**Kick-off: tracked vineyard weeding robot**

Our first customers are wine estates that can't find drivers for the spring passes. They need a driverless tracked carrier with an under-vine weeder on its rear hitch, and they will also hang their own small implements there. The first machines must be with growers by next season, and the growers' own mechanics must keep them running with ordinary tools. We plan 40 a year.

**Work**
- Rows 1.6 to 1.8 m apart, vines 1 m apart. Weed under the vines on both sides in one pass at 4 km/h, up to 40 mm deep, without harming trunks.
- Travel at 5 km/h inside a closed plot.
- Rows slope up to 10 degrees. Headlands, where it turns with the tool raised, slope up to 5.
- 20 hours between refills or recharges.
- On-board supply of 48 V and 12 kW for tracks and tools.

**Size and loads**
- Carrier at most 1.2 m wide. With the weeder at work, at most 4.6 m long and 1.3 m high, so that people can see over it.
- Carrier and weeder together at most 1,200 kg.
- Mean ground pressure under 40 kPa with the tool down.
- Hitch to ISO 730: category 1 pins, balls and mast on the 400 mm span of 1N. It lifts 300 kg at the balls, and raises the weeder 200 mm clear of the ground.
- Turning in a rut can push one front wheel of the undercarriage sideways with 3.3 kN.

**People and surroundings**
- Where people may walk, it drives at 1.5 km/h or more, and stops on contact before its body reaches a standing person.
- Emergency stops within reach from both sides.
- Mud, stones, dust, rain and full sun, 0 to 40 °C.

We have a farm-machinery shop for cutting, forming, machining, welding, coating and assembly. Foundries, forges, plastics moulders, spring makers, electronics houses and parts dealers are all within a day's drive.

## Design

**What the slope and soil ask**

1. **Loads.** I allow 750 kg for the carrier, 50 kg for its front weights and 220 kg for the weeder. A 10 degree row asks 1,020 × 9.81 × sin 10° = 1.74 kN. Rolling resistance, taken as a tenth of the weight, adds 1.00 kN. The tracks must therefore pull 2.7 kN before a blade cuts anything.

**Twenty hours without a battery wagon**

2. **Diesel-electric supply.** The work averages about 4 kW, so 20 hours take 80 kWh. A 48 V, 60 Ah pack holds 2.9 kWh and weighs 34 kg; 28 of them weigh 950 kg, which leaves only 250 kg of the mass limit for all the rest. A 14 kW diesel with a 12 kW generator carries the load, and one pack buffers the peaks. Two 4 kW track motors and the weeder's 3 kW pump make 11 kW at full load; the pack helps out when losses and the smaller loads push that past 12. The 34 L tank lies between the hull's two cross tubes.

**Keeping the motors out of the mud**

3. **Raised sprockets.** A sprocket at the rear idler's height, 145 mm, would leave its 180 mm motor only 55 mm off the ground. At 420 mm the motor clears it by 330. The belt becomes a triangle over two idlers 926 mm apart, with two rollers on a rocking bogie between them. The belts are 180 mm wide.

4. **Drive.** Each motor gives 13 N m × 25 × 0.94 = 305 N m at the sprocket. On a 137.5 mm pitch radius that is 2.2 kN a track, or 4.4 kN in all, which leaves 1.7 kN for the blades. At 3,000 rpm the machine does 6.2 km/h. Turning on the spot asks about 0.7 × 10.0 kN × 0.926 m / 4 = 1.6 kN m; the tracks, 840 mm apart, give 1.9, or 3.1 at peak, which also covers rolling resistance. The 500 N m peak stays under the reducer's 600. Two 30208 taper roller bearings carry the sprocket shaft, so the reducer's output takes torque only.

5. **Belt tension.** In reverse, the peak pull of 3.64 kN runs round the front idler in both strands: 3.64 × (1 + cos 20°) = 7.1 kN. A recoil spring preloaded to 7.5 kN holds that and still yields 50 mm to a stone. Only 6% is spare, so each spring's load must be measured under the press, and the inverters held to 500 N m. The spring is shut in on its rod by a pinned nut, so no nut turned in service releases it.

**A hitch for strangers' tools**

6. **Electric lift.** A hydraulic cylinder would need a pump on the carrier for this one job, since the weeder brings its own. A self-locking electric actuator does without. 300 kg at the balls asks at most about 8.4 kN, at the bottom of the lift; the actuator gives 16. Its lower pin lies in a slot, so the lowered tool rides 110 mm up or down on its own wheels.

**Weeding round a trunk**

7. **Powered hoes.** A sprung blade is simpler, but the trunk itself has to push it away. With the 150 N m I want against soil, its tip would lean on the bark with 150 / 0.38 = 395 N. So a light feeler rod touches the vine first, 118 mm or more ahead of the edge, and a hydraulic motor swings the blade back. That asks 250 degrees a second at 4 km/h; the motor gives 400.

8. **Stones.** If both tracks' peak pull of 7.3 kN lands on one blade, the 40 mm spindle journal sees 7.3 kN × 240 mm / 6,280 mm³ = 280 MPa, under S355's yield. Shock valves let the blade fold. The tine ahead of each hoe hangs on a pivot and an M8 shear bolt, which parts at 3.8 to 4.6 kN on the tip.

9. **Row and depth.** The hoes slide along a toolbar, from 380 to 590 mm off the middle. Three holes in each gauge wheel leg set the blades at the surface, or 22 or 48 mm deep.

**Stopping against a person**

10. **A bar that gives way.** A fixed contact strip would stop nothing in time. The bar slides back 115 mm on two rods in ball bushes. It is 1,070 mm wide, twice the carrier's wider side; at the hood's 600, a person in line with a track would meet the track first. Its springs push with 205 N at full stroke. Struck at its end, it then loads each bush with 205 × 0.535 / (2 × 0.256) = 214 N of the 774 allowed, so the rods still slide. From 2 km/h it needs 6 mm to trip, 33 for an assumed 60 ms delay and 45 to brake at 0.35 g: 84 mm on the level. From 5 km/h it would need about 370, so the guidance computer allows more than 2 km/h only inside the closed plot.

**Shapes that suit 40 a year**

11. **Steel and covers.** Hull, track frames and weeder are mostly laser-cut, bent or sawn S355, welded; cast or stamped parts would need tools that delay the first machines and every change. The hood and rear cover have round shoulders in two directions, so they are vacuum-formed from ASA, 3.5 mm thick. The hood swings forward 70 degrees on a locking gas stay.

12. **Electronics.** Inverters, rectifier and computer stand on one 10 mm aluminium plate under the rear cover. Two fan-cooled sinks share an estimated 750 W: 375 W × 0.06 K/W = 23 K over the air at each.

**Cables and hoses**

13. Leads pass plate and bulkhead in rubber grommets. Those to the rear cover lie in loops, so it lifts off before it is unplugged. Each hoe's two hoses and sensor lead run in a burst sleeve tied to a tank post.

**Making**
- Plates and brackets: laser-cut, many bent or tapped, then coated with their weldment.
- Idlers, rollers, axles, pins and hubs: turned. Drive shaft: splines milled, journals ground.
- Sprockets, blades and tines: laser-cut wear plate.
- Hoe barrels: faced and bored after welding, so the bushes line up.
- Fuel tank: rotationally moulded. Springs: coiled.
- Bought: engine, generator, motors, brakes, reducers, belts, bearings, actuator, electronics except the safety board, pump, valves, gauge wheels.

**Assembly**
1. Weld and coat the frames; fit the bumper's guides, then the bumper, then the lift frame.
2. Close the recoil units under a press and slide them into the track frames with their forks. Add wheels, drives and belts.
3. Slide the track units onto the hull's stub axles; one M16 bolt on each axle clamps the frame. Bolt six front weights to each side of the hull.
4. Fit actuator, battery pack, tank, generator set and radiator.
5. Fit the electronics plate and covers; couple the weeder.

For service, the tension nut lies in the open and draws the front idler back to change a belt. The battery pack drops out with its hatch. The hoe blades have two edges, so one blade serves either side.

**Check against the brief**
- Row width: met; blade ends reach 737 to 947 mm from the middle, and half a row is 800 to 900.
- 4 km/h past vines 1 m apart, trunks unharmed: to be tested.
- 40 mm depth: met by the 48 mm setting.
- 5 km/h in the plot: met, 6.2.
- 10 degree rows: pull met on paper, 2.7 of 4.4 kN; blade draught and grip on wet soil to be tested. About 50 kg of fuel and oil and the 130 kg of mass still free would take 180 × 9.81 × (sin 10° + 0.1) = 0.48 kN of the 1.7 left for the blades.
- 5 degree headlands, tool raised: missed on paper with oil in the weeder, and to be tested. Without front weights I estimate only 11 to 15% of the weight on the front, 107 to 146 kg. Tractors keep a fifth of their own weight there, here 160, so 49 kg of front weights are standard with the weeder. They lie 1,154 mm ahead of the rear idlers, add 49 × 1,154 / 926 = 61 kg and make it 168 or more. The centre of mass then lies at least 153 mm ahead of the rear idlers. Even if it is 600 mm up, it must rise 8 mm on a 5 degree slope before the machine tips back, against 2 without the weights; an emergency stop in reverse from 1 km/h can lift it by at most 0.278² / (2 × 9.81) = 3.9 mm. But the weeder's 27 L of oil, 23.5 kg about 1,300 mm behind the rear idlers when raised, take 33 kg off the front. With little fuel that leaves 135 kg and 3.7 mm, so such a stop could tip it. More front weight, and perhaps a slower reverse, must be worked out before release. The controller bars slopes over 6 degrees, ordinary braking or starting above 0.5 m/s², and reversing above 1 km/h.
- 20 hours: 24 at 1.4 L/h; consumption to be tested.
- 48 V, 12 kW: the generator's rating, but not yet shown; the 14 kW engine leaves 2 kW for losses and hot air. To be measured at full load.
- Size: met; carrier 1,070 of 1,200 mm wide over its bar, 4,144 of 4,600 long with the weeder, 1,142 of 1,300 high. The carrier's contact edges must stay within 1,200.
- Mass: met as drawn; 1,020 kg, or about 1,070 with fuel and oil, of 1,200. To be weighed again with the apron and contact edges, which share the 130 kg left with any added front weight.
- Ground pressure: met; 7.85 kN / 0.333 m² = 24 kPa, or 28 if the carrier takes 29 kg of fuel and all of the 130 kg left; 40 is the limit.
- Hitch: met; ISO 730 interface, 300 kg, and at least 220 mm under the lowest tine setting.
- 3.3 kN on a front idler: about 130 MPa estimated in its fork; to be tested.
- Contact stop: not yet shown ahead of the carrier at 2 km/h on slopes up to 6 degrees; it takes 104 of the 115 mm, on an assumed delay and 0.35 g. Both are to be tested; if the stop then takes more than the 115, the limit there must drop to 1.5 km/h. Down a 10 degree row 2 km/h would take 131 mm, so on slopes over 6 degrees the computer allows only 1.5 km/h, which takes 83. Nothing guards the rear, so the computer bars reversing outside the closed plot, except while a button is held to couple a tool, and folds the raised hoes. Missed at the sides: carrier and weeder both swing sideways in a turn, so both need yielding contact edges there. The weeder's must also face forward, since its toolbar stands 101 mm outside the bar on each side. Their shape, travel and switches are still to be worked out.
- Emergency stops: met, one on each shoulder, about 1,070 mm up and 282 in from the track's outer edge.
- Ordinary tools: met for belts, blades, tines and battery; missed for the recoil unit, which comes out whole but needs a press to open, so we stock closed units for exchange. Whether the growers accept that is still to be asked.
- Next season: open; delivery times are still to be asked of the suppliers.
- Mud, stones, dust, rain, sun and 0 to 40 °C: to be tested. Soil packed behind the bumper shortens its stroke, so it is pushed home as a daily check. Missed between checks, when soil also packs in: a rubber apron must close the gap. How it folds away without shortening the bar's 115 mm or stiffening its slide is still to be worked out.

The model that follows has neither the apron nor the contact edges yet. I hold its release for both, and for the balance on headlands.

design.py (build123d, millimetres) builds the pieces and their assembly, and ends with product, the parts list, where each made piece names the folder of its shop programs. Part 1 of 7:

FILE: design.py
"""Tracked diesel-electric vineyard robot with its under-vine weeder. X forward, Y left, Z up; the origin is on the ground under the rear idlers."""

import functools
import math

from build123d import *


SIDES = (-1, 1)  # right, left

# Covers
SKIN = 3.5  # wall of the formed covers
SEAM_X, SEAM_GAP, SILL_Z = 748, 5, 450
SEAM_HALF, NOSE_HALF, TAIL_HALF = 348, 298, 328  # half widths at the sill
SIDE_LEAN, CROWN_R = 1.5, 3200
NOSE_X, NOSE_LEAN, NOSE_R = 1434, 2.5, 16
TAIL_X, TAIL_LEAN, TAIL_R = 170, 1.5, 50
HOOD_ROWS = [(720, 1043, 68), (970, 1034, 80), (1220, 1011, 98), (1470, 974, 118)]  # x, crown, shoulder radius
COVER_TOP, COVER_R = 1042, 69
COVER_TRIM = [(140, 757), (235, 757, 12), (235, 622, 12), (790, 420), (790, 380), (140, 380)]  # clears the hitch and the tracks
LEDGE_X, LEDGE_Y, LEDGE_Z, LEDGE_R = (280, 490), -266, 1000, 5  # recess for the buttons
BUTTON_X, BUTTON_PITCH, BUTTON_Y, PANEL_HOLE = 385, 44, -289, 23
STOP_AT, ANTENNA_AT, LAMP_AT, AERIAL_AT = (520, 228), (528, 0), (695, 0), (640, 130)
SOCKET_AT, SOCKET_HOLE = (-120, 848), 41  # y, z
INTAKE_AT, INTAKE_HOLE, EXHAUST_AT, EXHAUST_HOLE, LATCH_AT = (1356, -135), 62, (1368, 222), 76, (880, 0)
STUD_HOLE = 17
PLINTH_X, PLINTH_HALF, PLINTH_H = (-111, 69), 65, 18  # about the intake
DUCT, DUCT_Z, DUCT_L, DUCT_CUT = (54, 1.5), 920, 68, (-8, -21)
DUCT_BRACKET_T, DUCT_SCREWS = 2, [(176, 445), (176, 470)]  # y, height above the sill
COVER_SCREWS, HOOD_SCREW, HOOD_SCREW_HOLE = [(265.8, 660), (723.1, 488)], (1400, 497), 8
GRILLE_HALF, GRILLE_TOP, GRILLE_R, GRILLE_LAP = 266, 946, 100, 10
MESH_T, MESH_LAP, MESH_HOLE, MESH_PITCH, VENT_R = 1.5, 9, 11, 16, 14
TAPE_T = 2  # foam tape under the meshes takes up the 1 by which the hood outgrows them in the sun
GRILLE_SLOT, GRILLE_PITCH = (58, 6), (64, 11)
UPPER_VENT = [(828, 930), (1120, 901), (1392, 826), (1388, 715), (1120, 789), (827, 819)]  # top arc forward, bottom arc back
LOWER_VENT = [(831, 740), (1120, 712), (1381, 637), (1374, 526), (1100, 526), (840, 587)]
FLANK_MIDDLE = [(470, 600), (1100, 720)]  # rear cover, front hood
HOOD_PIVOT, HOOD_OPEN, HINGE_Y, HINGE_T, PIVOT_HOLE = (1408, 468), 70, 247, 10, 10.2
LEAF_T, LEAF_H, LEAF_FLANGE, LEAF_SCREWS = 5, 330, 56, [(225, 27), (195, 27), (225, 170), (225, 313)]  # screws: y, height above the sill
RIB_X, RIB_Z = (1392, 1416), 506
STAY_FOOT, STAY_TOP, STAY_EYE, STAY_TUBE, STAY_LUG_T = (1290, 475), (1407, 720), 16, 160, 10

# Hull
HULL_HALF, HULL_T, BELLY_Z, BELLY_T = 200, 6, 177, 8
KNEE_X, NOSE_SLOPE, FRONT_X = 1092, 34, 1380
SIDE_BOLTS = [(1083, 284), (1104, 217), (1168, 290), (668, 436)]  # fixing points for front weights and tools
WEIGHT_X, WEIGHT_Z, WEIGHT_T, WEIGHTS = (1045, 1340), (182, 370), 15, 6  # 49 kg in all, standard with the weeder
WALL_X, WALL_T, WALL_TOP, WING_HALF, WING_Z = 240, 4, 750, 318, 630
DECK_Z, DECK_T, DECK_OPEN, DECK_FRONT = 448, 10, 188, 1325
SKIRT_Y, SKIRT_Z, SKIRT_T = 282, 378, 3
BULKHEAD_T, SEAL_GAP, SEAL_SQUEEZE, SEAL_FOOT = 5, 9, 3.1, 520
BULKHEAD_X = SEAM_X - BULKHEAD_T / 2
BRACE, BRACE_Z = (60, 60, 4), (590, 710)
AXLES_X, AXLE_Z, AXLE_TUBE, AXLE_HALF = (300, 678), 296, (60, 10), 320
STUB_D, STUB_IN = 40, 70
TAB = (40, 36, 6)
WALL_GROMMETS = [(y, 525) for y in (-150, -60, 60, 150)]
BULKHEAD_GROMMETS = [(-60, 900), (60, 900), (228, 930), (-60, 700)]
GROMMET_HOLE = 44

# Tracks; "out" is measured outboard from a track's middle
TRACK_Y, BELT_W, BELT_LINKS = 420, 180, 40
CARCASS, TREAD, CORD = 16, 14, 8  # the steel cord lies CORD outside the running face
GUIDE_OUT, GUIDE_H, WINDOW = (13, 31), 20, (42, 22)
IDLER_R, IDLER_GROOVE, ROLLER_R, ROLLER_GROOVE, WHEEL_HALF = 115, (70, 34), 90, (36, 39), 54  # grooves: radius, half width
IDLER_Z, ROLLER_Z = IDLER_R + CARCASS + TREAD, ROLLER_R + CARCASS + TREAD
IDLER_X, BOGIE_X, BOGIE_Z, BOGIE_HALF, BOGIE_SWING = 926, 450, 128, 150, 3
IDLER_BEARING, ROLLER_BEARING, BEARING_OUT = (30, 62, 16), (25, 52, 15), 40  # 6206 C3, 6205 C3
# Outside each bearing's circlip lie a mud seal and a labyrinth packed with grease: a dirt cap, clamped on the axle's end, dips into a recess of the wheel
WHEEL_CLIP_T, WHEEL_SEAL_W, AXLE_END, CAP_LAP, CAP_GAP = 2, 7, 51, 6, 1
SPROCKET_AT, SPROCKET_TEETH, SPROCKET_T, BELT_PITCH = (110, 420), 12, 12, 72
SPROCKET_R = SPROCKET_TEETH * BELT_PITCH / (2 * math.pi) - CORD
SPROCKET_PCD, SPROCKET_BOLTS, HUB_SPIGOT = 186, 8, 150
BEAM_IN, BEAM_T, BEAM_X, BEAM_Z, BEAM_BEND = 63, 6, (160, 715), (98, 262), 10
MUD_HOLE, MUD_HOLE_Z, JACK_AT = 26, 165, (sum(AXLES_X) / 2, AXLE_Z)  # the jack hole's screw pushes the track unit off its stubs
BOGIE_IN, BOGIE_T, BOGIE_SEAL = 56, 6, (20, 28, 4)
DRIVE_PLATE_T, SLEEVE_D, SLEEVE_OUT, LUG_OUT = 10, 50, 58, 40
DRIVE_OUT = -(BEAM_IN + BEAM_T + DRIVE_PLATE_T)
SLEEVE_BORES, STUB_TAIL = (40.3, 42), 42
AXLE_WASHER = (56, 12)
SLIDE_R = 50  # the slack top run comes down on two slides, which keep its guide lugs off the front sleeve
# The recoil spring is shut in on its rod under a press, to 7.5 kN, and its stop nut is pinned for good: the drive's peak in reverse asks 7.1, a braked slide 6.9
SPRING_Z, SPRING_X, SPRING_D, SPRING_WIRE, SPRING_FREE, TENSION_TRAVEL = 202, (190, 700), 70, 14, 598, 50  # oil-tempered FDSiCr wire, peened and preset
ANCHOR_T, SEAT_T, SEAT_BOLTS, SPRING_GUIDE = 12, 10, [(s * 24, 36) for s in SIDES], (38, 10)  # bolts: across, above the rod
ANCHOR_X = SPRING_X[0] - SEAT_T - ANCHOR_T
GUIDE_X = ANCHOR_X - 2
# The fork's slider is a channel that runs in the beam, on rails
SLIDER_X, SLIDER_Z, SLIDER_T, SLIDER_BEND, RAIL, RAILS_X = (260, 793), (166.5, 255), 6, 10, (120, 10, 6), (250, 650)
FORK_Z, CROSSHEAD_T, CHEEK_T = (105, 259), 12, 10
# The tension nut lies in the open between beam and idler, where a spanner swings 40 degrees from outboard. It takes up 15, or draws the fork back 50 to change the belt
NUT_ROOM, NUT_NOTCH, WEB_T, TAKE_UP = 20, (30, 198), 6, 15  # notch: half width left on top, height left at the sides
WEB_X, TENSION_ROD_X, ROD_THREADS, STOP_PIN_Z = SLIDER_X[1] - NUT_ROOM - WEB_T, (GUIDE_X - 24, SLIDER_X[1] + TAKE_UP + 4), (30, 90), 8

# Final drive, along its axis from the track's middle
TAPER = (40, 80, 19.75)  # 30208
CARRIER_D, CARRIER_NOSE, CARRIER_BACK, CARRIER_PCD = 170, 100, -114, 140
CUP_BACKS, SEAL = (-35, -108), (50, 72, 8)
SHAFT_ENDS, HUB_ENDS, PILOT_END = (-158, 12), (-36.75, 14), -32  # the hub is drawn up against the outer cone
HUB_RIM, HUB_CAP = 6, (100, 14)  # the cap is pressed into the rim, over the hub's bolt
HUB_WASHER = (50, 5)  # of hard plate, since it spans the hub's bore
# Both ends are DIN 5480 W38 x 2 x 30 x 18 x 8f, in N38 x 9H of the reducer and the hub; 31 MPa on the flanks at peak torque. The necks let the cutter run out
SPLINE_D, MODULE, SPLINE_TEETH, SPLINE_ANGLE, SPLINE_PLAY, NECK_D, NECK_L = 38, 2, 18, 30, 0.02, 32, 6
SHIM = 0.5  # sets the taper bearings' play
REDUCER_L, RATIO, MOTOR_D, MOTOR_L, MOTOR_PCD, MOTOR_SHAFT = 90, 25, 180, 130, 160, 20
BRAKE_D, BRAKE_L, BRAKE_PCD, ENCODER_PCD = 148, 55, 132, 66
MOTOR_OUT = CARRIER_BACK - REDUCER_L
BRAKE_OUT = MOTOR_OUT - MOTOR_L

# Hitch: the pins, balls and mast of ISO 730 category 1 (22 lower pins in 22.4, a 19 top pin in 19.3, 460 apart), on the 400 span of 1N
LINK_PIVOT, LOWER_PIN, MAST_H, TOP_PIVOT = (100, 265), (-310, 237), 460, (120, 715)
TOP_PIN = (LOWER_PIN[0], LOWER_PIN[1] + MAST_H)
LINK_Y, LINK_T, LIFT_RANGE = 202, 12, (-16, 44)
PIVOT_TUBE = (30, 4)  # round the link shaft; it ties the hull's two ears together against the tool's side load
RAM_TOP, RAM_FOOT, RAM_Y, LIFT_TUBE_AT, LIFT_TUBE = (15, 762), (-50, 255), 70, (-160, 212), (60, 5)  # the tube clears the ram wherever its pin lies in the slot
# The ram's lower pin lies in the middle of a slot, so the tool rides 110 up or down on its own wheels; it is lifted by the slot's upper end, at RAM_FOOT
FLOAT, RAM_LEAN = 40, math.degrees(math.atan2(RAM_TOP[1] - RAM_FOOT[1], RAM_TOP[0] - RAM_FOOT[0]))
RAM_L = math.dist(RAM_TOP, RAM_FOOT) + FLOAT
RAM_SHUT, RAM_STROKE = 401, 175  # the ram is shut at the top of the lift
# If the ground or a bounce carries the tool higher, a heel on each link meets a stop on the hull, short of the track motors
LIFT_STOP, HEEL_ANGLE, HEEL_R, HEEL_TIP, LINK_STOP = 46, 12, (44, 86), 12, (36, 15)
TOWER_T, TOWER_Y, PIN_D = 10, (-30, 30, 110), 20
SPAN, BALL_D, BALL_W, HOOK_W, CLIP_WIRE, CLIP_GAP = 400, 44, 35, 24, 4, 2.5
HOOK_Y, LINK_END, LINK_TOP, HOOK_BOLT = (SPAN + BALL_W) / 2, -242, 285, (-228, 235)
PAWL_AT, PAWL_W, PAWL_T, PAWL_OPEN = (-245, 318), 16, 8, 18
RAM_LEAD_D, RAM_LEAD_AT, P_CLIP_WALL, P_CLIP_REACH = 10, (212, 680), 2.8, 9.5

# Bumper; it trips at 90 N, and its stroke covers a stop from 2 km/h, the controller's limit outside the fenced plot
BUMPER_X, BUMPER_Z, BUMPER_HALF, BUMPER_TUBE = 1452, 419, 529, (100, 30, 2)  # with its plugs the bar covers the carrier's wider side
# The bar slides in under the deck, over a ledge of the front wall, and stops on that wall while its strip still leads the hood
BUMPER_TRAVEL, RECESS_GAP, RECESS_BEND, ROD_HOLE = 115, 4, 8, 20
RECESS_X, RECESS_Z = BUMPER_X - BUMPER_TRAVEL - WALL_T, BUMPER_Z - BUMPER_TUBE[1] / 2 - RECESS_GAP  # the wall's inner face, the ledge's top
# Each rod runs in two linear ball bushes, so that a knock on the bar's end doesn't jam it
GUIDE_Y, GUIDE_D, GUIDE_L, GUIDE_FLANGE, GUIDE_PCD, GUIDE_SEAT, ROD_D = 142, 28, 37, (48, 6), 38, 1.9, 16
GUIDE_LUG_X, FRONT_LUG_X = 1040, 1296
ROD_X, COIL_X = GUIDE_LUG_X - GUIDE_FLANGE[1], GUIDE_LUG_X - GUIDE_FLANGE[1] + GUIDE_L + 3
FLAG, SENSOR_DROP, SENSOR_GAP = (84, 3), 36, 2  # the sensor sees the flag only while the bumper is out
BUMPER_COIL, BUMPER_WIRE, BUMPER_FREE, BUMPER_FITTED = 28, 2.2, 290, 200

# Engine bay and electrics
CRANK_Z, BLOCK_X, BLOCK_HALF = 560, (935, 1255), 95
MOUNTS_X, MOUNT_Y, MOUNT_H, BEARER_T, BEARER_BOLTS = (985, 1210), 235, 30, 6, [(1000, 525), (1195, 525)]
FLYWHEEL_X, FLYWHEEL_HALF, GENERATOR_PCD = 885, 128, 268
CLEANER_BOLTS, SILENCER_BOLTS = [(1095, 705), (1165, 705)], [(1068, 115), (1132, 115)]
RADIATOR_X, RADIATOR_HALF, RADIATOR_Z, FAN_Z, FAN_SCREW = (1338, 1380), 190, (458, 880), 665, 165
BOBBIN_L, BOBBINS, RADIATOR_POST_T = 20, [(sum(RADIATOR_X) / 2, z) for z in (505, 715)], 10
PACK_X, PACK_HALF, PACK_H, PACK_BOLTS = (742, 1022), 150, 194, [(x, y) for x in (727, 1037) for y in (-130, 130)]
HATCH_X, HATCH_HALF, HATCH_BOLTS = (710, 1054), 155, [(x, y) for x in (730, 882, 1034) for y in (-173, 173)]  # the pack drops out with its hatch
STARTER_AT, STARTER_SIZE, STRAP_T, STRAP_Y = (845, 236), (126, 166, 175), 2, 250
TANK_SIZE, TANK_R, TANK_WALL, TANK_BARS, PAD_T = (311, 382, 325), 30, 5, (385, 480), 3  # 34 L: 24 hours at 1.4 L/h
SADDLE_T, SADDLE_L = 3.5, 200  # between the tank and the cross tubes
TANK_X, TANK_TOP = sum(AXLES_X) / 2, BELLY_Z + BELLY_T + TANK_SIZE[2]
SPUD_AT, PICKUP_AT, TANK_HOLE = (560, -130), (560, 80), 44
FILLER_AT, FILTER_AT, BOTTLE_AT = (-150, 690), (-250, 600), (-220, 860)  # y, z on the bulkhead
PLATE_X, PLATE_HALF, PLATE_T, PLATE_BOLTS = (248, 742), 305, 10, [(x, s * y) for x, y in ((WALL_X + WALL_T + 22, 122), (718, HULL_HALF - HULL_T - 22)) for s in SIDES]
PLATE_Z = WALL_TOP + PLATE_T
PLATE_GROMMETS = [(473, -125), (473, 125), (700, -40), (700, 60)]
# Two fan-cooled heat sinks under the plate's wings breathe through the cover's open bottom: 750 W of losses warm the plate by 30 K
SINK_AT, SINK_W, SINK_H, SINK_L, SINK_FAN, SINK_FLANGE = (285, 253), 80, 83, 375, 38, 52
SINK_Z, SINK_SCREWS = WALL_TOP - SINK_H + SINK_W / 2, [(u, s * (SINK_FLANGE - 6)) for u in (65, 170, 275, 380) for s in SIDES]  # along, across
UNITS = {  # on the cooling plate: places, size, plugs on top (x, y, and the diameter if it isn't 22)
    "Inverter": ([(350, -228), (350, 228)], (170, 130, 60), [(-51, 0), (-17, 0), (17, 0, 28), (51, 0, 28), (17, -40)]),
    "Rectifier": ([(595, 228)], (170, 130, 60), [(-51, 0), (-17, 0), (17, 0), (51, 0, 34)]),
    "Guidance computer": ([(580, 10)], (150, 130, 55), [(x, y) for x in (-42, -14, 14, 42) for y in (-38, 0, 38)]),
    "Hitch driver": ([(350, 122)], (130, 60, 40), [(-30, 0), (0, 0), (30, 0)]),
    "Main fuse": ([(672, -130)], (136, 50, 40), [(x, 0) for x in (-39, -13, 13, 39)]),
    "Contactor": ([(552, -130)], (100, 70, 70), [(14, -18), (-14, 16), (-18, -16)]),
    "Bus block": ([(560, -245)], (170, 90, 45), [(x, y, 28) for x in (-54, -18, 18, 54) for y in (-22, 22)]),
    "Tool contactor": ([(695, -245)], (86, 70, 60), [(-13, -18), (0, 16), (13, -18)]),
    "Converter": ([(350, -122)], (130, 60, 40), [(-30, 0), (0, 0), (30, 0)]),
    "Power module": ([(592, 119)], (170, 70, 40), [(x, y) for x in (-54, -27, 0, 27, 54) for y in (-18, 16)]),
}
UNIT_FOOT, PLUG_H = 4, 16
BOX_AT, BOX_SIZE, BOX_WALL, BOX_FEET = (365, 0), (170, 140, 60), 3, [(x, y) for x in (-95, 95) for y in (-50, 50)]
BOARD_PLUGS = {"panel": (-42, -41), "supply": (-12, -40), "computer": (24, -41), "engine": (32, 42),  # each under its gland
               **{name: (18 * k - 43, 42) for k, name in enumerate(("right stop", "right bumper", "left stop", "left bumper"))},
               **{name: (54, 18 * k - 36) for k, name in enumerate(("right STO", "right brake", "contactor", "left brake", "left STO"))}}
BOARD_SIZE, BOARD_T, BOARD_LIFT = (130, 100), 1.6, 8
BOARD_HOLES = [(x, y) for x in (-59, 59) for y in (-44, 44)]
SHELF_X, SHELF_Y, SHELF_Z, SHELF_T, SHELF_BOLTS = (55, 215), (210, 520), 645, 5, [(232, 705), (288, 705)]
GUARD_Z, GUARD_T, GUARD_BOLTS = (596, 636), 6, [(SHELF_X[0] + 30, 623), (SHELF_X[1] - 30, 623)]
LINK_BOX_AT, LINK_BOX_SIZE = (135, 425), (120, 160, 122)

# Weeder. Raised, and with the front weights on, it leaves the centre of mass 155 to 184 ahead of the rear idlers, so the controller then keeps to slopes under 6 degrees, to 0.5 m/s2, and to 1 km/h in reverse
MAST_T, MAST_Y, MAST_KNEES, MAST_BEND = 10, (175, 30), (335, 560), 25
MAST_POST, MAST_POST_TOP = (70, 50, 5), 620  # between the legs; it takes the 2.5 kN m of the raised weeder
GUSSET_T, GUSSET_H, GUSSET_LEG, GUSSET_GAP = 6, 130, (20, 38), 0.5  # before and behind the post; they straddle the drawbar, and lead the post's load into its side walls
HEAD_TUBE = (50, 50, 5)  # from the drawbar to each leg
TUBE, FRAME_Z, RAIL_Y, RAIL_X = (50, 50, 3), 336, 300, (-1920, -825)
DRAWBAR, DRAWBAR_END = (150, 50, 6), -1275  # 68 MPa under the raised weeder
LEADS, LEAD_CLIPS_X = [(20, -52), (8, 52)], (-500, -680)  # diameter and y of the power and the signal cable
DRAWBAR_Z, FRAME_TOP = FRAME_Z - TUBE[1], FRAME_Z + TUBE[1] / 2
CROSS_X = (-900, -1250, -1895)
TOOLBAR, TOOLBAR_X, TOOLBAR_HALF, TOOLBAR_BOLTS = (150, 50, 3), -900, 630, (-45, 45)
HOE_X, HOE_Y, HOE_BARREL, HOE_Z, HOE_SWEEP, HOE_FOLD = -1295, 550, 60, (250, 515), 20, 65
HOE_ARM_FRONT, U_BOLT_HALF, U_BOLT_Y, CLAMP_PLATE_T = -790, TOOLBAR[0] / 2 + 6.5, 32, 10  # each hoe slides along the toolbar to suit the row, from 380 to 590
SPINDLE_SHANK, SPINDLE_JOURNAL, SPINDLE_D = 45, 40, 30  # the journal yields at 9 kN on the blade; the tracks pull 7.3 at peak
HOE_PCD, BLADE_Z, BLADE_T, BLADE_L = 100, 4, 8, 380  # drawn for hard ground; with the gauge wheels and the roller in their upper holes the blades cut 22 or 48 deep
BLADE_HEEL, BLADE_BOLTS = -10, (45, 110)  # the short heel leaves a tripped tine its way
# A dog on the spindle meets a lug on the barrel at the working sweep, where the feeler leads the edge by 118 or more
DOG_Z, DOG_T, DOG_R, DOG_ANGLE, HOE_LUG_T = 226, 10, (32, 56), 30, 12
TINE_X, TINE_T, TINE_PITCH, HOLDER_HALF, HOLDER_Z, HOLDER_T = -1077, 12, 40, 45, (270, 494), 12
# The tine hangs on an M12 pivot. Its M8 8.8 shear bolt parts at 4.6 kN on the tip, or 3.8 let down, with 200 MPa in the arm; it then trails inboard of the hoe
TINE_PIVOT_Z, SHEAR_Z = 391, 291
TINE_HOLES = [(TINE_PIVOT_Z, 12.5), (SHEAR_Z, 8.5)]
FEELER_X, FEELER_L, FEELER_SWEEP, FEELER_FOLD, FEELER_BOLTS = -1180, 520, 10, 60, (-13, 13)  # the feeler stays on a trunk until the blade has passed it
OIL_X, OIL_HALF, OIL_Z, OIL_T, OIL_SIDE_T, OIL_LID_T = (-1635, -1158), 150, (550, 822), 2, 2, 6  # 27 L to the sight glass
OIL_TOP = OIL_Z[1] + OIL_LID_T
POST, POSTS_X, POST_TOP, STAY_L = (80, 40, 2), (-1208, -1752), 700, RAIL_Y - TUBE[0] / 2 - OIL_HALF
POST_Y = OIL_HALF + STAY_L + POST[1] / 2
PUMP_AT, PUMP_PCD, RETURN_AT, GAUGE_AT = (-1460, 0), 250, (-1220, -70), (-1228, 750)
DRAIN_AT, PORT_HOLE, PORT_BOSS = (-1590, -90), 24, (44, 12)
VALVE_X, VALVE_Z, VALVE_SHELF_T = -1675, OIL_Z[0] + POST[0], 8
VALVE_H, CONTROLLER_Y, CONTROLLER_SIZE = 90, -51, (60, 78, 56)
HOSE_SLEEVE, HOSE_TIE, HOSE_TIE_Z = (52, 2), (7.6, 1.8), 660
HOSE_DROP = (-32, (POST[1] + HOSE_SLEEVE[0]) / 2)  # the hoses drop along the rear post, and their sleeve is tied to it
HOSE_WAY = [*((POSTS_X[1] + HOSE_DROP[0], POST_Y + HOSE_DROP[1], z) for z in (765, 490)), (-1590, 440, 480)]  # from the valves to the left hoe
COOLER_AT, COOLER_Y, COOLER_LEAN, COOLER_BOLTS = (-1912, 497), -70, 22, [(0, -70), (0, 70)]
WHEEL_AT, WHEEL_Y, WHEEL_D, WHEEL_W, DEPTH_STEP = (-1666, 172), 205, 344, 85, 26
CAGE_AT, CAGE_R, CAGE_HALF, CAGE_BARS, CAGE_TWIST, CAGE_BAR, DISC_T = (-2390, 180), 180, 500, 8, 36, (21.3, 2), 4
YOKE_X, YOKE_Z, YOKE_TUBE, YOKE_HALF, YOKE_T, YOKE_ARM_T = -2085, 232, (50, 100, 2), 560, 8, 6
# The roller's frame hinges on the rails and rides 65 up or down by itself, so the gauge wheels alone set the depth; a second screw in a slot carries it when raised
ROLLER_PIVOT, ROLLER_STOP, ROLLER_SWING = (-1765, FRAME_Z), 120, 6
PIVOT_SCREW, PIVOT_BOSS, PIVOT_THREAD, PIVOT_BUSH = (16, 16), (25.4, 53), 22, (16, 18, 12, 24, 1)
CAGE_SHAFT, CAGE_END, FLANGE_BOLTS, GRUB_Z = 25, YOKE_HALF - 3, 99, 31  # ISO 3228 oval housing, 25 shaft

# ISO metric fasteners: pitch, across flats, bolt head, nut, cap head, clearance hole
METRIC = {3: (0.5, 5.5, 2, 2.4, 5.5, 3.4), 4: (0.7, 7, 2.8, 3.2, 7, 4.5), 5: (0.8, 8, 3.5, 4.7, 8.5, 5.5), 6: (1, 10, 4, 5.2, 10, 6.6), 8: (1.25, 13, 5.3, 6.8, 13, 9),
          10: (1.5, 16, 6.4, 8.4, 16, 11), 12: (1.75, 18, 7.5, 10.8, 18, 13.5), 16: (2, 24, 10, 14.8, 24, 17.5)}
CLEAR = {d: row[5] for d, row in METRIC.items()}
UP, DOWN, FORE, AFT, LEFT, RIGHT = (0, 0, 1), (0, 0, -1), (1, 0, 0), (-1, 0, 0), (0, 1, 0), (0, -1, 0)


# ---------------------------------------------------------------- Drawing aids


def tan(degrees):
    return math.tan(math.radians(degrees))


def polar(r, degrees, centre=(0, 0)):
    return centre[0] + r * math.cos(math.radians(degrees)), centre[1] + r * math.sin(math.radians(degrees))


def ring(pcd, count, start=0, centre=(0, 0)):
    return [polar(pcd / 2, start + 360 * k / count, centre) for k in range(count)]


def mirrored(points):
    """A whole outline from its half at u > 0."""
    return [*points, *((-p[0], *p[1:]) for p in reversed(points))]


def outline(points, holes=()):
    """A face through corners (u, v) or (u, v, radius), less holes (u, v, diameter)."""
    with BuildSketch() as sketch:
        corners = [p[:2] for p in points]
        turning = sum(a[0] * b[1] - b[0] * a[1] for a, b in zip(corners, corners[1:] + corners[:1]))
        Polygon(*(corners if turning > 0 else corners[::-1]), align=None)
        for u, v, *radius in points:
            if radius:
                fillet(sketch.vertices().sort_by_distance((u, v, 0))[0], radius[0])
        for u, v, d in holes:
            with Locations((u, v)):
                Circle(d / 2, mode=Mode.SUBTRACT)
    return sketch.sketch


def oblong(u, v, radius=0, holes=()):
    """A face from u[0] to u[1] and v[0] to v[1]."""
    return outline([(a, b, radius) if radius else (a, b) for a, b in ((u[0], v[0]), (u[1], v[0]), (u[1], v[1]), (u[0], v[1]))], holes)


def sized(points, d):
    return [(*p, d) for p in points]


def plate(face, t, plane=Plane.XZ, both=True):
    """A flat piece, t thick, about the plane or standing on it."""
    with BuildPart() as part:
        extrude(plane * face, t / 2 if both else t, dir=plane.z_dir, both=both)
    return part.part


def fold(points, t, radius):
    """The section of a bent sheet, from the corners of its middle line and the inside radius."""
    path = [Vector(p) for p in points]
    normals = [(b - a).normalized().cross(Vector(UP)) for a, b in zip(path, path[1:])]
    faces = []
    for way in (1, -1):
        corners = [tuple(path[0] + normals[0] * way * t / 2)[:2]]
        for p, a, b in zip(path[1:], normals, normals[1:]):
            outside = a.cross(b).Z * way > 0
            corners.append((*tuple(p + (a + b) * (way * t / 2 / (1 + a.dot(b))))[:2], radius + t * outside))
        faces.append([*corners, tuple(path[-1] + normals[-1] * way * t / 2)[:2]])
    return outline(faces[0] + faces[1][::-1])


def turned(profile):
    """A solid of revolution about Z from its half section: (r, z) or (r, z, radius)."""
    with BuildPart() as part:
        revolve(Plane.XZ * outline(profile), Axis.Z)
    return part.part


def block(x, y, z, radius=0, mode=Mode.ADD):
    """Adds a block with rounded upright edges to the part being built."""
    extrude(Plane.XY.offset(z[0]) * oblong(sorted(x), sorted(y), radius), z[1] - z[0], dir=UP, mode=mode)


def boss(d, start, way, length, mode=Mode.ADD):
    """Adds a cylinder to the part being built."""
    add(Solid.make_cylinder(d / 2, length, Plane(start, z_dir=way)), mode=mode)


def drill(d, starts, way, depth):
    """Takes holes out of the part being built."""
    add([Solid.make_cylinder(d / 2, depth, Plane(p, z_dir=way)) for p in starts], mode=Mode.SUBTRACT)


def blind(d, depth, z, way):
    """Corners of a tapped hole in a turned piece's end at z, from the axis to the mouth: thread, the tap drill's run-on and its point."""
    core = (d - METRIC[d][0]) / 2
    return [(0, z - way * (depth + 6 + core / tan(59))), (core, z - way * (depth + 6)), (core, z - way * depth), (d / 2, z - way * depth), (d / 2, z)]


def pipe(points, d, bend):
    with BuildPart() as part:
        with BuildLine() as path:
            FilletPolyline(*points, radius=bend)
        with BuildSketch(Plane(points[0], z_dir=Vector(points[1]) - Vector(points[0]))):
            Circle(d / 2)
        sweep(path=path.line)
    return part.part


def box_tube(section, length):
    """Hollow section about Z, from z = 0."""
    w, h, wall = section
    with BuildPart() as tube:
        with BuildSketch():
            RectangleRounded(w, h, 2 * wall)
            RectangleRounded(w - 2 * wall, h - 2 * wall, wall, mode=Mode.SUBTRACT)
        extrude(amount=length)
    return tube.part


def round_tube(section, length):
    """Round tube about Z, from z = 0."""
    with BuildPart() as tube:
        with BuildSketch():
            Circle(section[0] / 2)
            Circle(section[0] / 2 - section[1], mode=Mode.SUBTRACT)
        extrude(amount=length)
    return tube.part


def facing(at, way=UP, x=None):
    """A place whose Z points along way."""
    return Plane(at, x_dir=x or (FORE if abs(Vector(way).normalized().X) < 0.9 else LEFT), z_dir=way).location


def across(at, y, way, x=FORE):
    """A place on the cross axis through at = (x, z), whose Z points to the side way."""
    return facing((at[0], y, at[1]), (0, way, 0), x)


# ---------------------------------------------------------------- Standard parts


def hexagon(flats, z, height):
    """Adds a chamfered hexagon to the part being built."""
    corner = flats / math.sqrt(3)
    edge = (corner - flats / 2) * tan(30)
    with BuildPart() as part:
        with BuildSketch(Plane.XY.offset(z)):
            RegularPolygon(corner, 6)
        extrude(amount=height)
        add(turned([(0, z), (corner + 1, z), (corner + 1, z + height - edge - tan(30)), (flats / 2 - 0.1, z + height), (0, z + height)]), mode=Mode.INTERSECT)
    add(part.part)


def shank(d, length):
    add(turned([(0, -length), (d / 2 - 0.6, -length), (d / 2, 0.6 - length), (d / 2, 0), (0, 0)]))


def key_socket(flats, z, depth):
    with BuildSketch(Plane.XY.offset(z)) as socket:
        RegularPolygon(flats / math.sqrt(3), 6)
    extrude(socket.sketch, -depth, mode=Mode.SUBTRACT)


@functools.cache
def make_bolt(d, length):
    with BuildPart() as bolt:
        hexagon(METRIC[d][1], 0, METRIC[d][2])
        shank(d, length)
    return bolt.part


@functools.cache
def make_cap_screw(d, length):
    r = METRIC[d][4] / 2
    with BuildPart() as screw:
        add(turned([(0, 0), (r, 0), (r, 0.9 * d), (r - 0.1 * d, d), (0, d)]))
        shank(d, length)
        key_socket({3: 2.5, 4: 3, 5: 4, 6: 5, 8: 6}[d], d, 0.55 * d)
    return screw.part


@functools.cache
def make_button_screw(d, length):
    r, h = {5: 4.75, 6: 5.25}[d], 0.55 * d
    with BuildPart() as screw:
        add(turned([(0, 0), (r, 0), (r, 0.6), (0.76 * r, 0.8 * h, 3), (0.45 * r, h), (0, h)]))
        shank(d, length)
        key_socket(d - 2, h, 0.35 * d)
    return screw.part


SUNK_D, SUNK_H = 22.4, 6.2  # ISO 10642 M10


def make_sunk_screw(length):
    with BuildPart() as screw:
        add(turned([(0, 0), (0, -SUNK_H), (5, -SUNK_H), (SUNK_D / 2, 0)]))
        shank(10, length)
        key_socket(6, 0, 4)
    return screw.part


@functools.cache
def make_nut(d, flats=None, height=None):
    with BuildPart() as nut:
        hexagon(flats or METRIC[d][1], 0, height or METRIC[d][3])
        drill(d, [(0, 0, 0)], UP, 30)
    return nut.part


LOCK_NUT_H = {5: 6.2, 8: 9.2, 10: 11.4, 12: 14.4, 16: 19.6}


def make_lock_nut(d):
    _, flats, _, height, *_ = METRIC[d]
    with BuildPart() as nut:
        hexagon(flats, 0, height)
        add(turned([(0, height), (0.47 * flats, height), (0.4 * flats, LOCK_NUT_H[d]), (0, LOCK_NUT_H[d])]))
        drill(d, [(0, 0, 0)], UP, 30)
    return nut.part


def make_castle_nut():
    """DIN 935 M16."""
    with BuildPart() as nut:
        hexagon(24, 0, 13)
        boss(22, (0, 0, 13), UP, 6)
        with Locations(*[Location((0, 0, 16), (0, 0, turn)) for turn in (0, 60, 120)]):
            Box(4.5, 30, 6, mode=Mode.SUBTRACT)
        drill(16, [(0, 0, 0)], UP, 30)
    return nut.part


STOP_D = 4  # nominal diameter: that of the drilled hole
STOP_L = 24  # length
STOP_WALL = 0.8  # wall thickness
STOP_CHAMFER = 0.75  # length of the tapered ends
STOP_SLOT = 0.48  # slot width, fitted


def make_stop_pin():
    with BuildPart() as pin:
        with Locations((0, 0, -STOP_L / 2)):
            Cylinder(STOP_D / 2, STOP_L)
            chamfer(pin.edges().filter_by(GeomType.CIRCLE), STOP_CHAMFER, 0.5 * STOP_WALL)
            Cylinder(STOP_D / 2 - STOP_WALL, STOP_L, mode=Mode.SUBTRACT)
        with Locations((0, -STOP_D / 2, -STOP_L / 2)):
            Box(STOP_SLOT, STOP_D, STOP_L, mode=Mode.SUBTRACT)
    return pin.part


def make_p_clip(d):
    """The cable runs along Y; the screw stands at +X."""
    r, screw = d / 2 + P_CLIP_WALL, d / 2 + P_CLIP_REACH
    with BuildPart() as clip:
        boss(2 * r, (0, -7.5, r), LEFT, 15)
        extrude(outline([(0, -7.5), (screw + 7.5, -7.5, 6), (screw + 7.5, 7.5, 6), (0, 7.5)], [(screw, 0, 6.4)]), 2, dir=UP)
        drill(d, [(0, -7.5, r)], LEFT, 15)
    return clip.part


def make_end_washer(d, outside, t):
    return make_ring(CLEAR[d], outside, t)


def make_ring(bore, outside, height):
    return round_tube((outside, (outside - bore) / 2), height)


def make_bearing_ring(size, outer):
    bore, outside, width = size
    race = bore + 0.32 * (outside - bore)
    return make_ring(race + 0.1, outside, width) if outer else make_ring(bore, race, width)


def make_circlip(groove, other, t):
    """From the groove's diameter to its free edge."""
    with BuildPart() as clip:
        add(make_ring(min(groove, other), max(groove, other), t))
        block((0, 60), (-1, 1), (0, t), mode=Mode.SUBTRACT)
    return clip.part


def make_flanged_bush(bore, outside, length, flange, t):
    """The flange's underside is at z = 0."""
    return turned([(bore / 2 + 0.02, t - length), (outside / 2, t - length), (outside / 2, 0), (flange / 2, 0), (flange / 2, t), (bore / 2 + 0.02, t)])


def make_lip_seal(bore, outside, width):
    """Its closed back is at z = 0."""
    r, rim, wall = bore / 2, outside / 2, width / 4
    return turned([(r, 0), (rim, 0), (rim, width), (rim - wall, width), (rim - wall, wall), (r + 1.5 * wall, wall), (r + 1.5 * wall, width - wall), (r, width - wall)])


def make_key(size):
    """DIN 6885 A, along Z, standing on the keyway's floor at x = 0."""
    with BuildPart() as key:
        with BuildSketch(Plane.YZ):
            SlotOverall(size[2], size[0], rotation=90)
        extrude(amount=size[1])
    return key.part


def make_grommet(t):
    r = GROMMET_HOLE / 2
    return turned([(r - 4, -3), (r + 2.5, -3), (r + 2.5, 0), (r, 0), (r, t), (r + 2.5, t), (r + 2.5, t + 3), (r - 4, t + 3)])


def make_r_clip(pin):
    """Its straight leg lies along X in the pin's cross hole."""
    loop, bend, tip, grip = 10, 8, 36, (pin + CLIP_WIRE) / 2 + 0.05
    waist = Vector(polar(grip + bend, 140))
    eye = Vector(waist.X - math.sqrt((bend + loop) ** 2 - (waist.Y - loop) ** 2), loop)
    with BuildPart() as clip:
        with BuildLine() as path:
            arc = Line((tip, 0), (eye.X, 0))
            for end in (eye + (waist - eye) * loop / (loop + bend), polar(grip, 140), polar(grip, 40), polar(bend, -40, polar(grip + bend, 40))):
                arc = TangentArc(arc @ 1, end, tangent=arc % 1)
        with BuildSketch(Plane((tip, 0, 0), z_dir=AFT)):
            Circle(CLIP_WIRE / 2)
        sweep(path=path.line)
    return clip.part


def make_tube_plug(section):
    w, h, wall = section
    with BuildPart() as plug:
        block((-w / 2, w / 2), (-h / 2, h / 2), (0, 6), 2 * wall)
        fillet(plug.edges().group_by(Axis.Z)[-1], 3)
        ribs = wall - 0.04  # the ribs grip the tube's bore
        block((ribs - w / 2, w / 2 - ribs), (ribs - h / 2, h / 2 - ribs), (-15, 0), wall)
        block((wall + 3 - w / 2, w / 2 - wall - 3), (wall + 3 - h / 2, h / 2 - wall - 3), (-15, 0), mode=Mode.SUBTRACT)
    return plug.part


# ---------------------------------------------------------------- Covers

NOSE = Plane((NOSE_X, 0, SILL_Z), x_dir=LEFT, z_dir=(1, 0, -tan(NOSE_LEAN)))
TAIL = Plane((TAIL_X, 0, SILL_Z), x_dir=LEFT, z_dir=(1, 0, -tan(TAIL_LEAN)))


def half_width(x, front):
    end_x, end_half = (NOSE_X, NOSE_HALF) if front else (TAIL_X, TAIL_HALF)
    return SEAM_HALF + (end_half - SEAM_HALF) * (x - SEAM_X) / (end_x - SEAM_X)


def on_flank(x, z, side, front, inset=0):
    """The point of a cover's flat side, and the way out."""
    y = half_width(x, front) - inset - (z - SILL_Z) * tan(SIDE_LEAN)
    return Vector(x, side * y, z), Vector(half_width(0, front) - half_width(1, front), side, tan(SIDE_LEAN)).normalized()


def flank_plane(side, front):
    """A cover's flat side, with X forward and Y up."""
    point, out = on_flank(*FLANK_MIDDLE[front], side, front)
    return Plane(facing(point, out * -side, Vector(out.Y, -out.X, 0) * side) * Pos(-Vector(FLANK_MIDDLE[front])))


def arch(half, top, shoulder, inset, foot):
    """A cross section: leaning sides, round shoulders and a shallow crown."""
    with BuildSketch() as section:
        add(outline(mirrored([(half - inset - (z - SILL_Z) * tan(SIDE_LEAN), z) for z in (foot, top + 9)])))
        with Locations((0, top - CROWN_R)):
            Circle(CROWN_R - inset, mode=Mode.INTERSECT)
        fillet(section.vertices().filter_by(lambda v: v.Y > foot + 1 and abs(v.X) > 1), shoulder - inset)
    return section.sketch


@functools.cache
def hood_body(inset):
    foot = SILL_Z - 10 - 3 * inset
    with BuildPart() as body:
        loft([Plane.YZ.offset(x) * arch(half_width(x, True), top, r, inset, foot) for x, top, r in HOOD_ROWS])
        split(bisect_by=NOSE.offset(-inset), keep=Keep.BOTTOM)
        fillet(body.faces().sort_by(Axis.X)[-1].edges().sort_by(Axis.Z)[1:], NOSE_R - inset)
    return body.part


@functools.cache
def cover_body(inset):
    foot = SILL_Z - 10 - 3 * inset
    with BuildPart() as recess:
        floor = oblong((LEDGE_X[0] - inset, LEDGE_X[1] + inset), (-400, LEDGE_Y + inset), 16 + inset)
        extrude(Plane.XY.offset(LEDGE_Z - inset) * floor, 80, dir=UP, taper=-5)
        fillet(recess.edges().group_by(Axis.Z)[0], 2 + inset)
    with BuildPart() as body:
        extrude(Plane.YZ.offset(TAIL_X - 20) * arch(400, COVER_TOP, 20, inset, foot), SEAM_X - TAIL_X + 50, dir=FORE)
        for s in SIDES:
            point, out = on_flank(SEAM_X, SILL_Z, s, False)
            split(bisect_by=Plane(point - out * inset, z_dir=out), keep=Keep.BOTTOM)
        fillet([e for e in body.edges().filter_by(GeomType.ELLIPSE) if e.center().Z > 900], COVER_R - inset)
        split(bisect_by=TAIL.offset(inset))
        fillet(body.faces().sort_by(Axis.X)[0].edges().sort_by(Axis.Z)[1:], TAIL_R - inset)
        add(recess.part, mode=Mode.SUBTRACT)
        rim = [e for e in body.edges(Select.LAST) if len([f for f in recess.faces() if f.distance_to(e @ 0.5) < 0.01]) == 1]
        fillet(sorted(rim, key=lambda e: tuple(e @ 0.5)), LEDGE_R - inset)
    return body.part


def on_roof(at):
    """The place on top of the covers at x, y."""
    body = hood_body(0) if at[0] > SEAM_X else cover_body(0)
    point, normal = max(body.find_intersection_points(Axis((*at, 0), UP)), key=lambda hit: hit[0].Z)
    return facing(point, normal)


def vent(points, grow=0):
    with BuildSketch() as window:
        with BuildLine():
            ThreePointArc(*points[:3])
            Line(points[2], points[3])
            if points is UPPER_VENT:
                ThreePointArc(*points[3:])
            else:
                FilletPolyline(*points[3:], radius=600)
            Line(points[5], points[0])
        make_face()
        fillet([window.vertices().sort_by_distance((*points[k], 0))[0] for k in (0, 2, 3, 5)], VENT_R)
        if grow:
            offset(amount=grow)
    return window.sketch


def grille_window(grow, foot):
    """Across, and up from the sill."""
    return outline(mirrored([(GRILLE_HALF + grow, foot), (GRILLE_HALF + grow - 12, GRILLE_TOP - SILL_Z + grow, GRILLE_R + grow)]))


BUTTONS = [(BUTTON_X + (k - 1.5) * BUTTON_PITCH, BUTTON_Y) for k in range(4)]
STOPS = [(STOP_AT[0], s * STOP_AT[1]) for s in SIDES]
HOOD_HOLES = [(*INTAKE_AT, INTAKE_HOLE), (*EXHAUST_AT, EXHAUST_HOLE), (*LATCH_AT, PANEL_HOLE)]
COVER_HOLES = [*sized([*BUTTONS, *STOPS, LAMP_AT], PANEL_HOLE), *sized([ANTENNA_AT, AERIAL_AT], STUD_HOLE)]


def make_front_hood():
    with BuildPart() as hood:
        add(hood_body(0))
        add(hood_body(SKIN), mode=Mode.SUBTRACT)
        split(bisect_by=Plane.YZ.offset(SEAM_X + SEAM_GAP / 2))
        split(bisect_by=Plane.XY.offset(SILL_Z))
        for s in SIDES:
            for points in (UPPER_VENT, LOWER_VENT):
                extrude(flank_plane(s, True) * vent(points), 20, dir=LEFT, both=True, mode=Mode.SUBTRACT)
        extrude(Plane((NOSE_X - 20, 0, SILL_Z), x_dir=LEFT, z_dir=FORE) * grille_window(0, -20), 60, dir=FORE, mode=Mode.SUBTRACT)
        for x, y, d in HOOD_HOLES:
            drill(d, [(x, y, 900)], UP, 200)
        for s in SIDES:
            drill(HOOD_SCREW_HOLE, [on_flank(*HOOD_SCREW, s, True, 10)[0]], (0, s, 0), 20)  # room for the plastic to grow
    return hood.part


def make_rear_cover():
    with BuildPart() as cover:
        add(cover_body(0))
        add(cover_body(SKIN), mode=Mode.SUBTRACT)
        split(bisect_by=Plane.YZ.offset(SEAM_X - SEAM_GAP / 2), keep=Keep.BOTTOM)
        split(bisect_by=Plane.XY.offset(SILL_Z))
        extrude(Plane.XZ * outline(COVER_TRIM), 400, both=True, mode=Mode.SUBTRACT)
        for x, y, d in COVER_HOLES:
            drill(d, [(x, y, 985)], UP, 100)
        drill(SOCKET_HOLE, [(TAIL_X, *SOCKET_AT)], FORE, 40)
        for s in SIDES:
            drill(7, [on_flank(x, z, s, False, 10)[0] for x, z in COVER_SCREWS], (0, s, 0), 20)
    return cover.part


def perforated(face, field, hole, centres):
    """A sheet with the hole at each centre where it lies wholly inside the field."""
    rim = field.face().outer_wire().positions([k / 160 for k in range(161)])
    edges = [(a.X, a.Y, b.X, b.Y) for a, b in zip(rim, rim[1:])]
    inside = lambda x, y: sum(x < x0 + (y - y0) * (x1 - x0) / (y1 - y0) for x0, y0, x1, y1 in edges if (y0 > y) != (y1 > y)) % 2
    kept = [(x, y) for x, y in centres if all(inside(x + u, y + v) for u, v in hole)]
    holes = [Wire.make_polygon([(x + u, y + v) for u, v in hole]) for x, y in kept]
    return Face(face.face().outer_wire(), [*face.face().inner_wires(), *holes])


def make_vent_mesh(points):
    r, step = MESH_HOLE / 2, MESH_PITCH / 2
    centres = [(820 + i * step, 520 + j * step) for j in range(53) for i in range(j % 2, 74, 2)]
    return plate(perforated(vent(points, MESH_LAP), vent(points), [(r, 0), (0, r), (-r, 0), (0, -r)], centres), MESH_T, Plane.XY)


def make_upper_vent():
    return make_vent_mesh(UPPER_VENT)


def make_lower_vent():
    return make_vent_mesh(LOWER_VENT)


def make_vent_tape(points):
    with BuildSketch() as frame:
        add(vent(points, MESH_LAP))
        add(vent(points, 1), mode=Mode.SUBTRACT)
    return plate(frame.sketch, TAPE_T, Plane.XY)


def make_grille_tape():
    with BuildSketch() as frame:
        add(grille_window(GRILLE_LAP, 1))
        add(grille_window(1, -1), mode=Mode.SUBTRACT)
    return plate(frame.sketch, TAPE_T, Plane.XY)

def make_grille():
    (w, h), (across_pitch, up_pitch) = GRILLE_SLOT, GRILLE_PITCH
    screws = [(s * y, z) for s in SIDES for y, z in LEAF_SCREWS] + DUCT_SCREWS
    centres = [((i - 3.5) * across_pitch, 16 + j * up_pitch) for j in range(44) for i in range(8)]
    centres = [(y, z) for y, z in centres if all(abs(y - a) > w / 2 + 5 or abs(z - b) > up_pitch for a, b in screws)]
    with BuildSketch() as blank:
        add(grille_window(GRILLE_LAP, 1))
        with Locations(*screws):
            Circle(CLEAR[5] / 2, mode=Mode.SUBTRACT)
    slot = [(w / 2, -h / 2), (w / 2, h / 2), (-w / 2, h / 2), (-w / 2, -h / 2)]
    return plate(perforated(blank.sketch, grille_window(0, 1), slot, centres), MESH_T, Plane.XY)


LEAF = NOSE.offset(-SKIN - TAPE_T - MESH_T)  # the grille's inner face
LEAF_OUT = HINGE_Y - 0.5


def make_hinge_leaf(side):
    """Drawn on the grille's inner face: X across, Y up, Z forward. The right one takes the stay."""
    pivot, eye = (LEAF.to_local_coords(Vector(x, 0, z)) for x, z in (HOOD_PIVOT, STAY_TOP))
    inner, top = LEAF_OUT - LEAF_T, LEAF_H
    lobe = [(eye.Y + 20, eye.Z - 16, 15), (eye.Y - 20, eye.Z - 16, 15)] * (side < 0)
    with BuildPart() as leaf:
        extrude(Plane.XZ.offset(-10) * fold([(inner - LEAF_FLANGE, -LEAF_T / 2), (inner + LEAF_T / 2, -LEAF_T / 2), (inner + LEAF_T / 2, -12)], LEAF_T, 6), top - 10, dir=LEFT)
        with BuildSketch(Plane.YZ.offset(inner)):
            add(outline([(top, -12), (top, -28), *lobe, (pivot.Y + 45, -42, 30), (pivot.Y - 15, -40, 14), (pivot.Y - 15, -12)], [(pivot.Y, pivot.Z, PIVOT_HOLE), *[(eye.Y, eye.Z, 8)] * (side < 0)]))
        extrude(amount=LEAF_T)
        drill(5, [(y, z, 0) for y, z in LEAF_SCREWS], DOWN, LEAF_T)
        if side < 0:
            mirror(about=Plane.YZ, mode=Mode.REPLACE)
    return leaf.part


def make_right_hinge_leaf():
    return make_hinge_leaf(-1)


def make_left_hinge_leaf():
    return make_hinge_leaf(1)


def make_hood_rib():
    reach = [on_flank(x, RIB_Z + LEAF_T, 1, True, SKIN + TAB[2] + 0.1)[0].Y for x in RIB_X]
    return plate(outline([(RIB_X[0], LEAF_OUT), (RIB_X[1], LEAF_OUT), (RIB_X[1], reach[1]), (RIB_X[0], reach[0])]), LEAF_T, Plane.XY)


STAY_Y, STAY_SHUT = -LEAF_OUT - STAY_EYE / 2, math.dist(STAY_FOOT, STAY_TOP)
STAY_OPEN = Vector(STAY_TOP[0] - HOOD_PIVOT[0], 0, STAY_TOP[1] - HOOD_PIVOT[1]).rotate(Axis.Y, HOOD_OPEN) + (HOOD_PIVOT[0], 0, HOOD_PIVOT[1])
STAY_STROKE = math.dist(STAY_FOOT, (STAY_OPEN.X, STAY_OPEN.Z)) - STAY_SHUT


def stay_eye(z):
    boss(20, (0, 0.1 - STAY_EYE / 2, z), LEFT, STAY_EYE - 0.2)
    drill(10.1, [(0, -STAY_EYE, z)], LEFT, 2 * STAY_EYE)


def make_stay_rod():
    """Along Z from its lower eye. With the hood open its piston meets the tube's cap, and the stay locks."""
    piston = STAY_SHUT - STAY_TUBE + 12 + STAY_STROKE
    with BuildPart() as rod:
        add(turned([(0, 7), (4, 7), (4, piston), (6.2, piston), (6.2, piston + 12), (0, piston + 12)]))
        stay_eye(0)
    return rod.part


def make_stay_tube():
    cap, top = STAY_SHUT - STAY_TUBE, STAY_SHUT - 14
    with BuildPart() as tube:
        add(turned([(4.05, cap), (7.5, cap), (7.5, top), (4, top), (4, top + 7), (0, top + 7), (0, top - 6), (6.25, top - 6), (6.25, cap + 12), (4.05, cap + 12)]))
        stay_eye(STAY_SHUT)
    return tube.part


def make_stay_lug():
    x, z = STAY_FOOT
    return plate(outline([(x - 24, DECK_Z), (x + 24, DECK_Z), (x + 14, z + 14, 12), (x - 14, z + 14, 12)], [(x, z, 8)]), STAY_LUG_T)


def make_exhaust_duct():
    with BuildPart() as duct:
        add(round_tube(DUCT, DUCT_L + 30))
        split(bisect_by=Plane((0, 0, DUCT_L), z_dir=(-tan(DUCT_CUT[0]), -tan(DUCT_CUT[1]), 1)), keep=Keep.BOTTOM)
    return duct.part


def make_duct_bracket():
    """Drawn like the leaves. It hangs the hot duct on the steel grille, clear of the plastic."""
    t, y, mouth = DUCT_BRACKET_T, EXHAUST_AT[1] - DUCT[0] / 2, LEAF.to_local_coords(Vector(EXHAUST_AT[0], 0, DUCT_Z))
    low, top = DUCT_SCREWS[0][1] - 10, DUCT_SCREWS[1][1] + 10
    with BuildPart() as bracket:
        extrude(Plane.XZ.offset(-low) * fold([(DUCT_SCREWS[0][0] - 10, -t / 2), (y - t / 2, -t / 2), (y - t / 2, -8)], t, 2), top - low, dir=LEFT)
        extrude(Plane.YZ.offset(y - t) * outline([(low, -8), (top, -8), (mouth.Y + 30, mouth.Z + 20), (mouth.Y + 30, mouth.Z - 12, 4), (mouth.Y + 2, mouth.Z - 12, 4), (mouth.Y + 2, mouth.Z + 20)]), t, dir=FORE)
        drill(CLEAR[5], [(a, b, 0) for a, b in DUCT_SCREWS], DOWN, t)
    return bracket.part


def make_intake_plinth():
    """About the intake; its underside follows the roof."""
    with BuildPart() as plinth:
        extrude(Plane.XY.offset(PLINTH_H) * oblong(PLINTH_X, (-PLINTH_HALF, PLINTH_HALF), 24), 40, dir=DOWN, taper=-5)
        chamfer(plinth.edges().group_by(Axis.Z)[-1], 2)
        add(Pos(0, 0, 0.1) * on_roof(INTAKE_AT).inverse() * hood_body(0), mode=Mode.SUBTRACT)
        drill(INTAKE_HOLE, [(0, 0, PLINTH_H)], DOWN, 40)
    return plinth.part


def make_seam_seal():
    """Sponge edge seal on the bulkhead, drawn free; both covers squeeze it by a third."""
    section = lambda inset: arch(SEAM_HALF, COVER_TOP, COVER_R, inset, DECK_Z + 4)
    with BuildPart() as seal:
        extrude(Plane.YZ.offset(SEAM_X) * section(SKIN - SEAL_SQUEEZE), 8, both=True)
        extrude(Plane.YZ.offset(SEAM_X) * section(SEAL_GAP + 10), 8, both=True, mode=Mode.SUBTRACT)
        extrude(Plane.YZ.offset(SEAM_X) * section(SEAL_GAP), BULKHEAD_T / 2 - 0.2, both=True, mode=Mode.SUBTRACT)
        block((700, 800), (-400, 400), (400, SEAL_FOOT), mode=Mode.SUBTRACT)
    return seal.part


def make_antenna():
    with BuildPart() as antenna:
        block((-90, 90), (-90, 90), (8, 100), 48)
        add(turned([(0, 8), (130, 8), (130, 48), (84, 66, 30), (30, 100, 60), (0, 100)]), mode=Mode.INTERSECT)
        add(turned([(0, -18), (7.94, -18), (7.94, 0), (70, 0), (70, 8), (0, 8)]))  # 5/8-11 UNC stud
    return antenna.part


def make_aerial():
    with BuildPart() as aerial:
        add(turned([(0, -18), (8, -18), (8, 0), (16, 0), (13, 18), (0, 18)]))
        boss(9, (0, 0, 12), (-0.3, 0.8, 0.35), 90)
    return aerial.part


def make_panel_body(head, depth):
    """A device for a 22 panel hole; head: the corners of what stands on the panel."""
    return turned([(0, -depth), (10, -depth), (10, -15), (11, -15), (11, 0), *head])


def make_stop_head():
    return turned([(0, 20), (9, 20), (9, 26), (16, 28), (16, 40, 5), (0, 40)])


def make_intake_cap():
    with BuildPart() as cap:
        add(turned([(24, -18 - PLINTH_H), (30, -18 - PLINTH_H), (30, 0), (42, 0), (42, 8), (63, 8), (63, 54, 9), (0, 57), (0, 46), (24, 46)]))
        with PolarLocations(65, 16):
            with Locations((0, 0, 24)):
                Box(8, 8, 32, mode=Mode.SUBTRACT)
    return cap.part


def make_latch_plate():
    with BuildPart() as latch:
        block((-24, 24), (-78, 78), (0, 5), 10)
        boss(22, (0, 0, 0), DOWN, 22)
        drill(12.2, [(0, 0, 5)], DOWN, 30)
    return latch.part


def make_latch_tongue():
    """Its turned-down edges draw the hood onto the seal."""
    with BuildPart() as tongue:
        block((-24, 12), (-10, 10), (-26, -22.1), 3)
        extrude(Plane.YZ.offset(-45) * fold(mirrored([(18, -30), (6, -24.05)]), 3.9, 3), 25, dir=FORE)
        block((-4, 4), (-4, 4), (-26, -22.1), mode=Mode.SUBTRACT)
    return tongue.part


def make_latch_handle():
    with BuildPart() as handle:
        boss(12, (0, 0, -22.1), UP, 27.1)
        block((-8, 8), (-40, 40), (5, 9), 5)
        block((-4, 4), (-4, 4), (-25.8, -22.1))
        drill(4, [(0, 0, -26)], UP, 12)
    return handle.part


def make_tool_socket():
    return turned([(0, -20), (20, -20), (20, 0), (29, 0), (29, 8), (26, 8), (26, 40), (22, 40), (22, 12), (0, 12)])
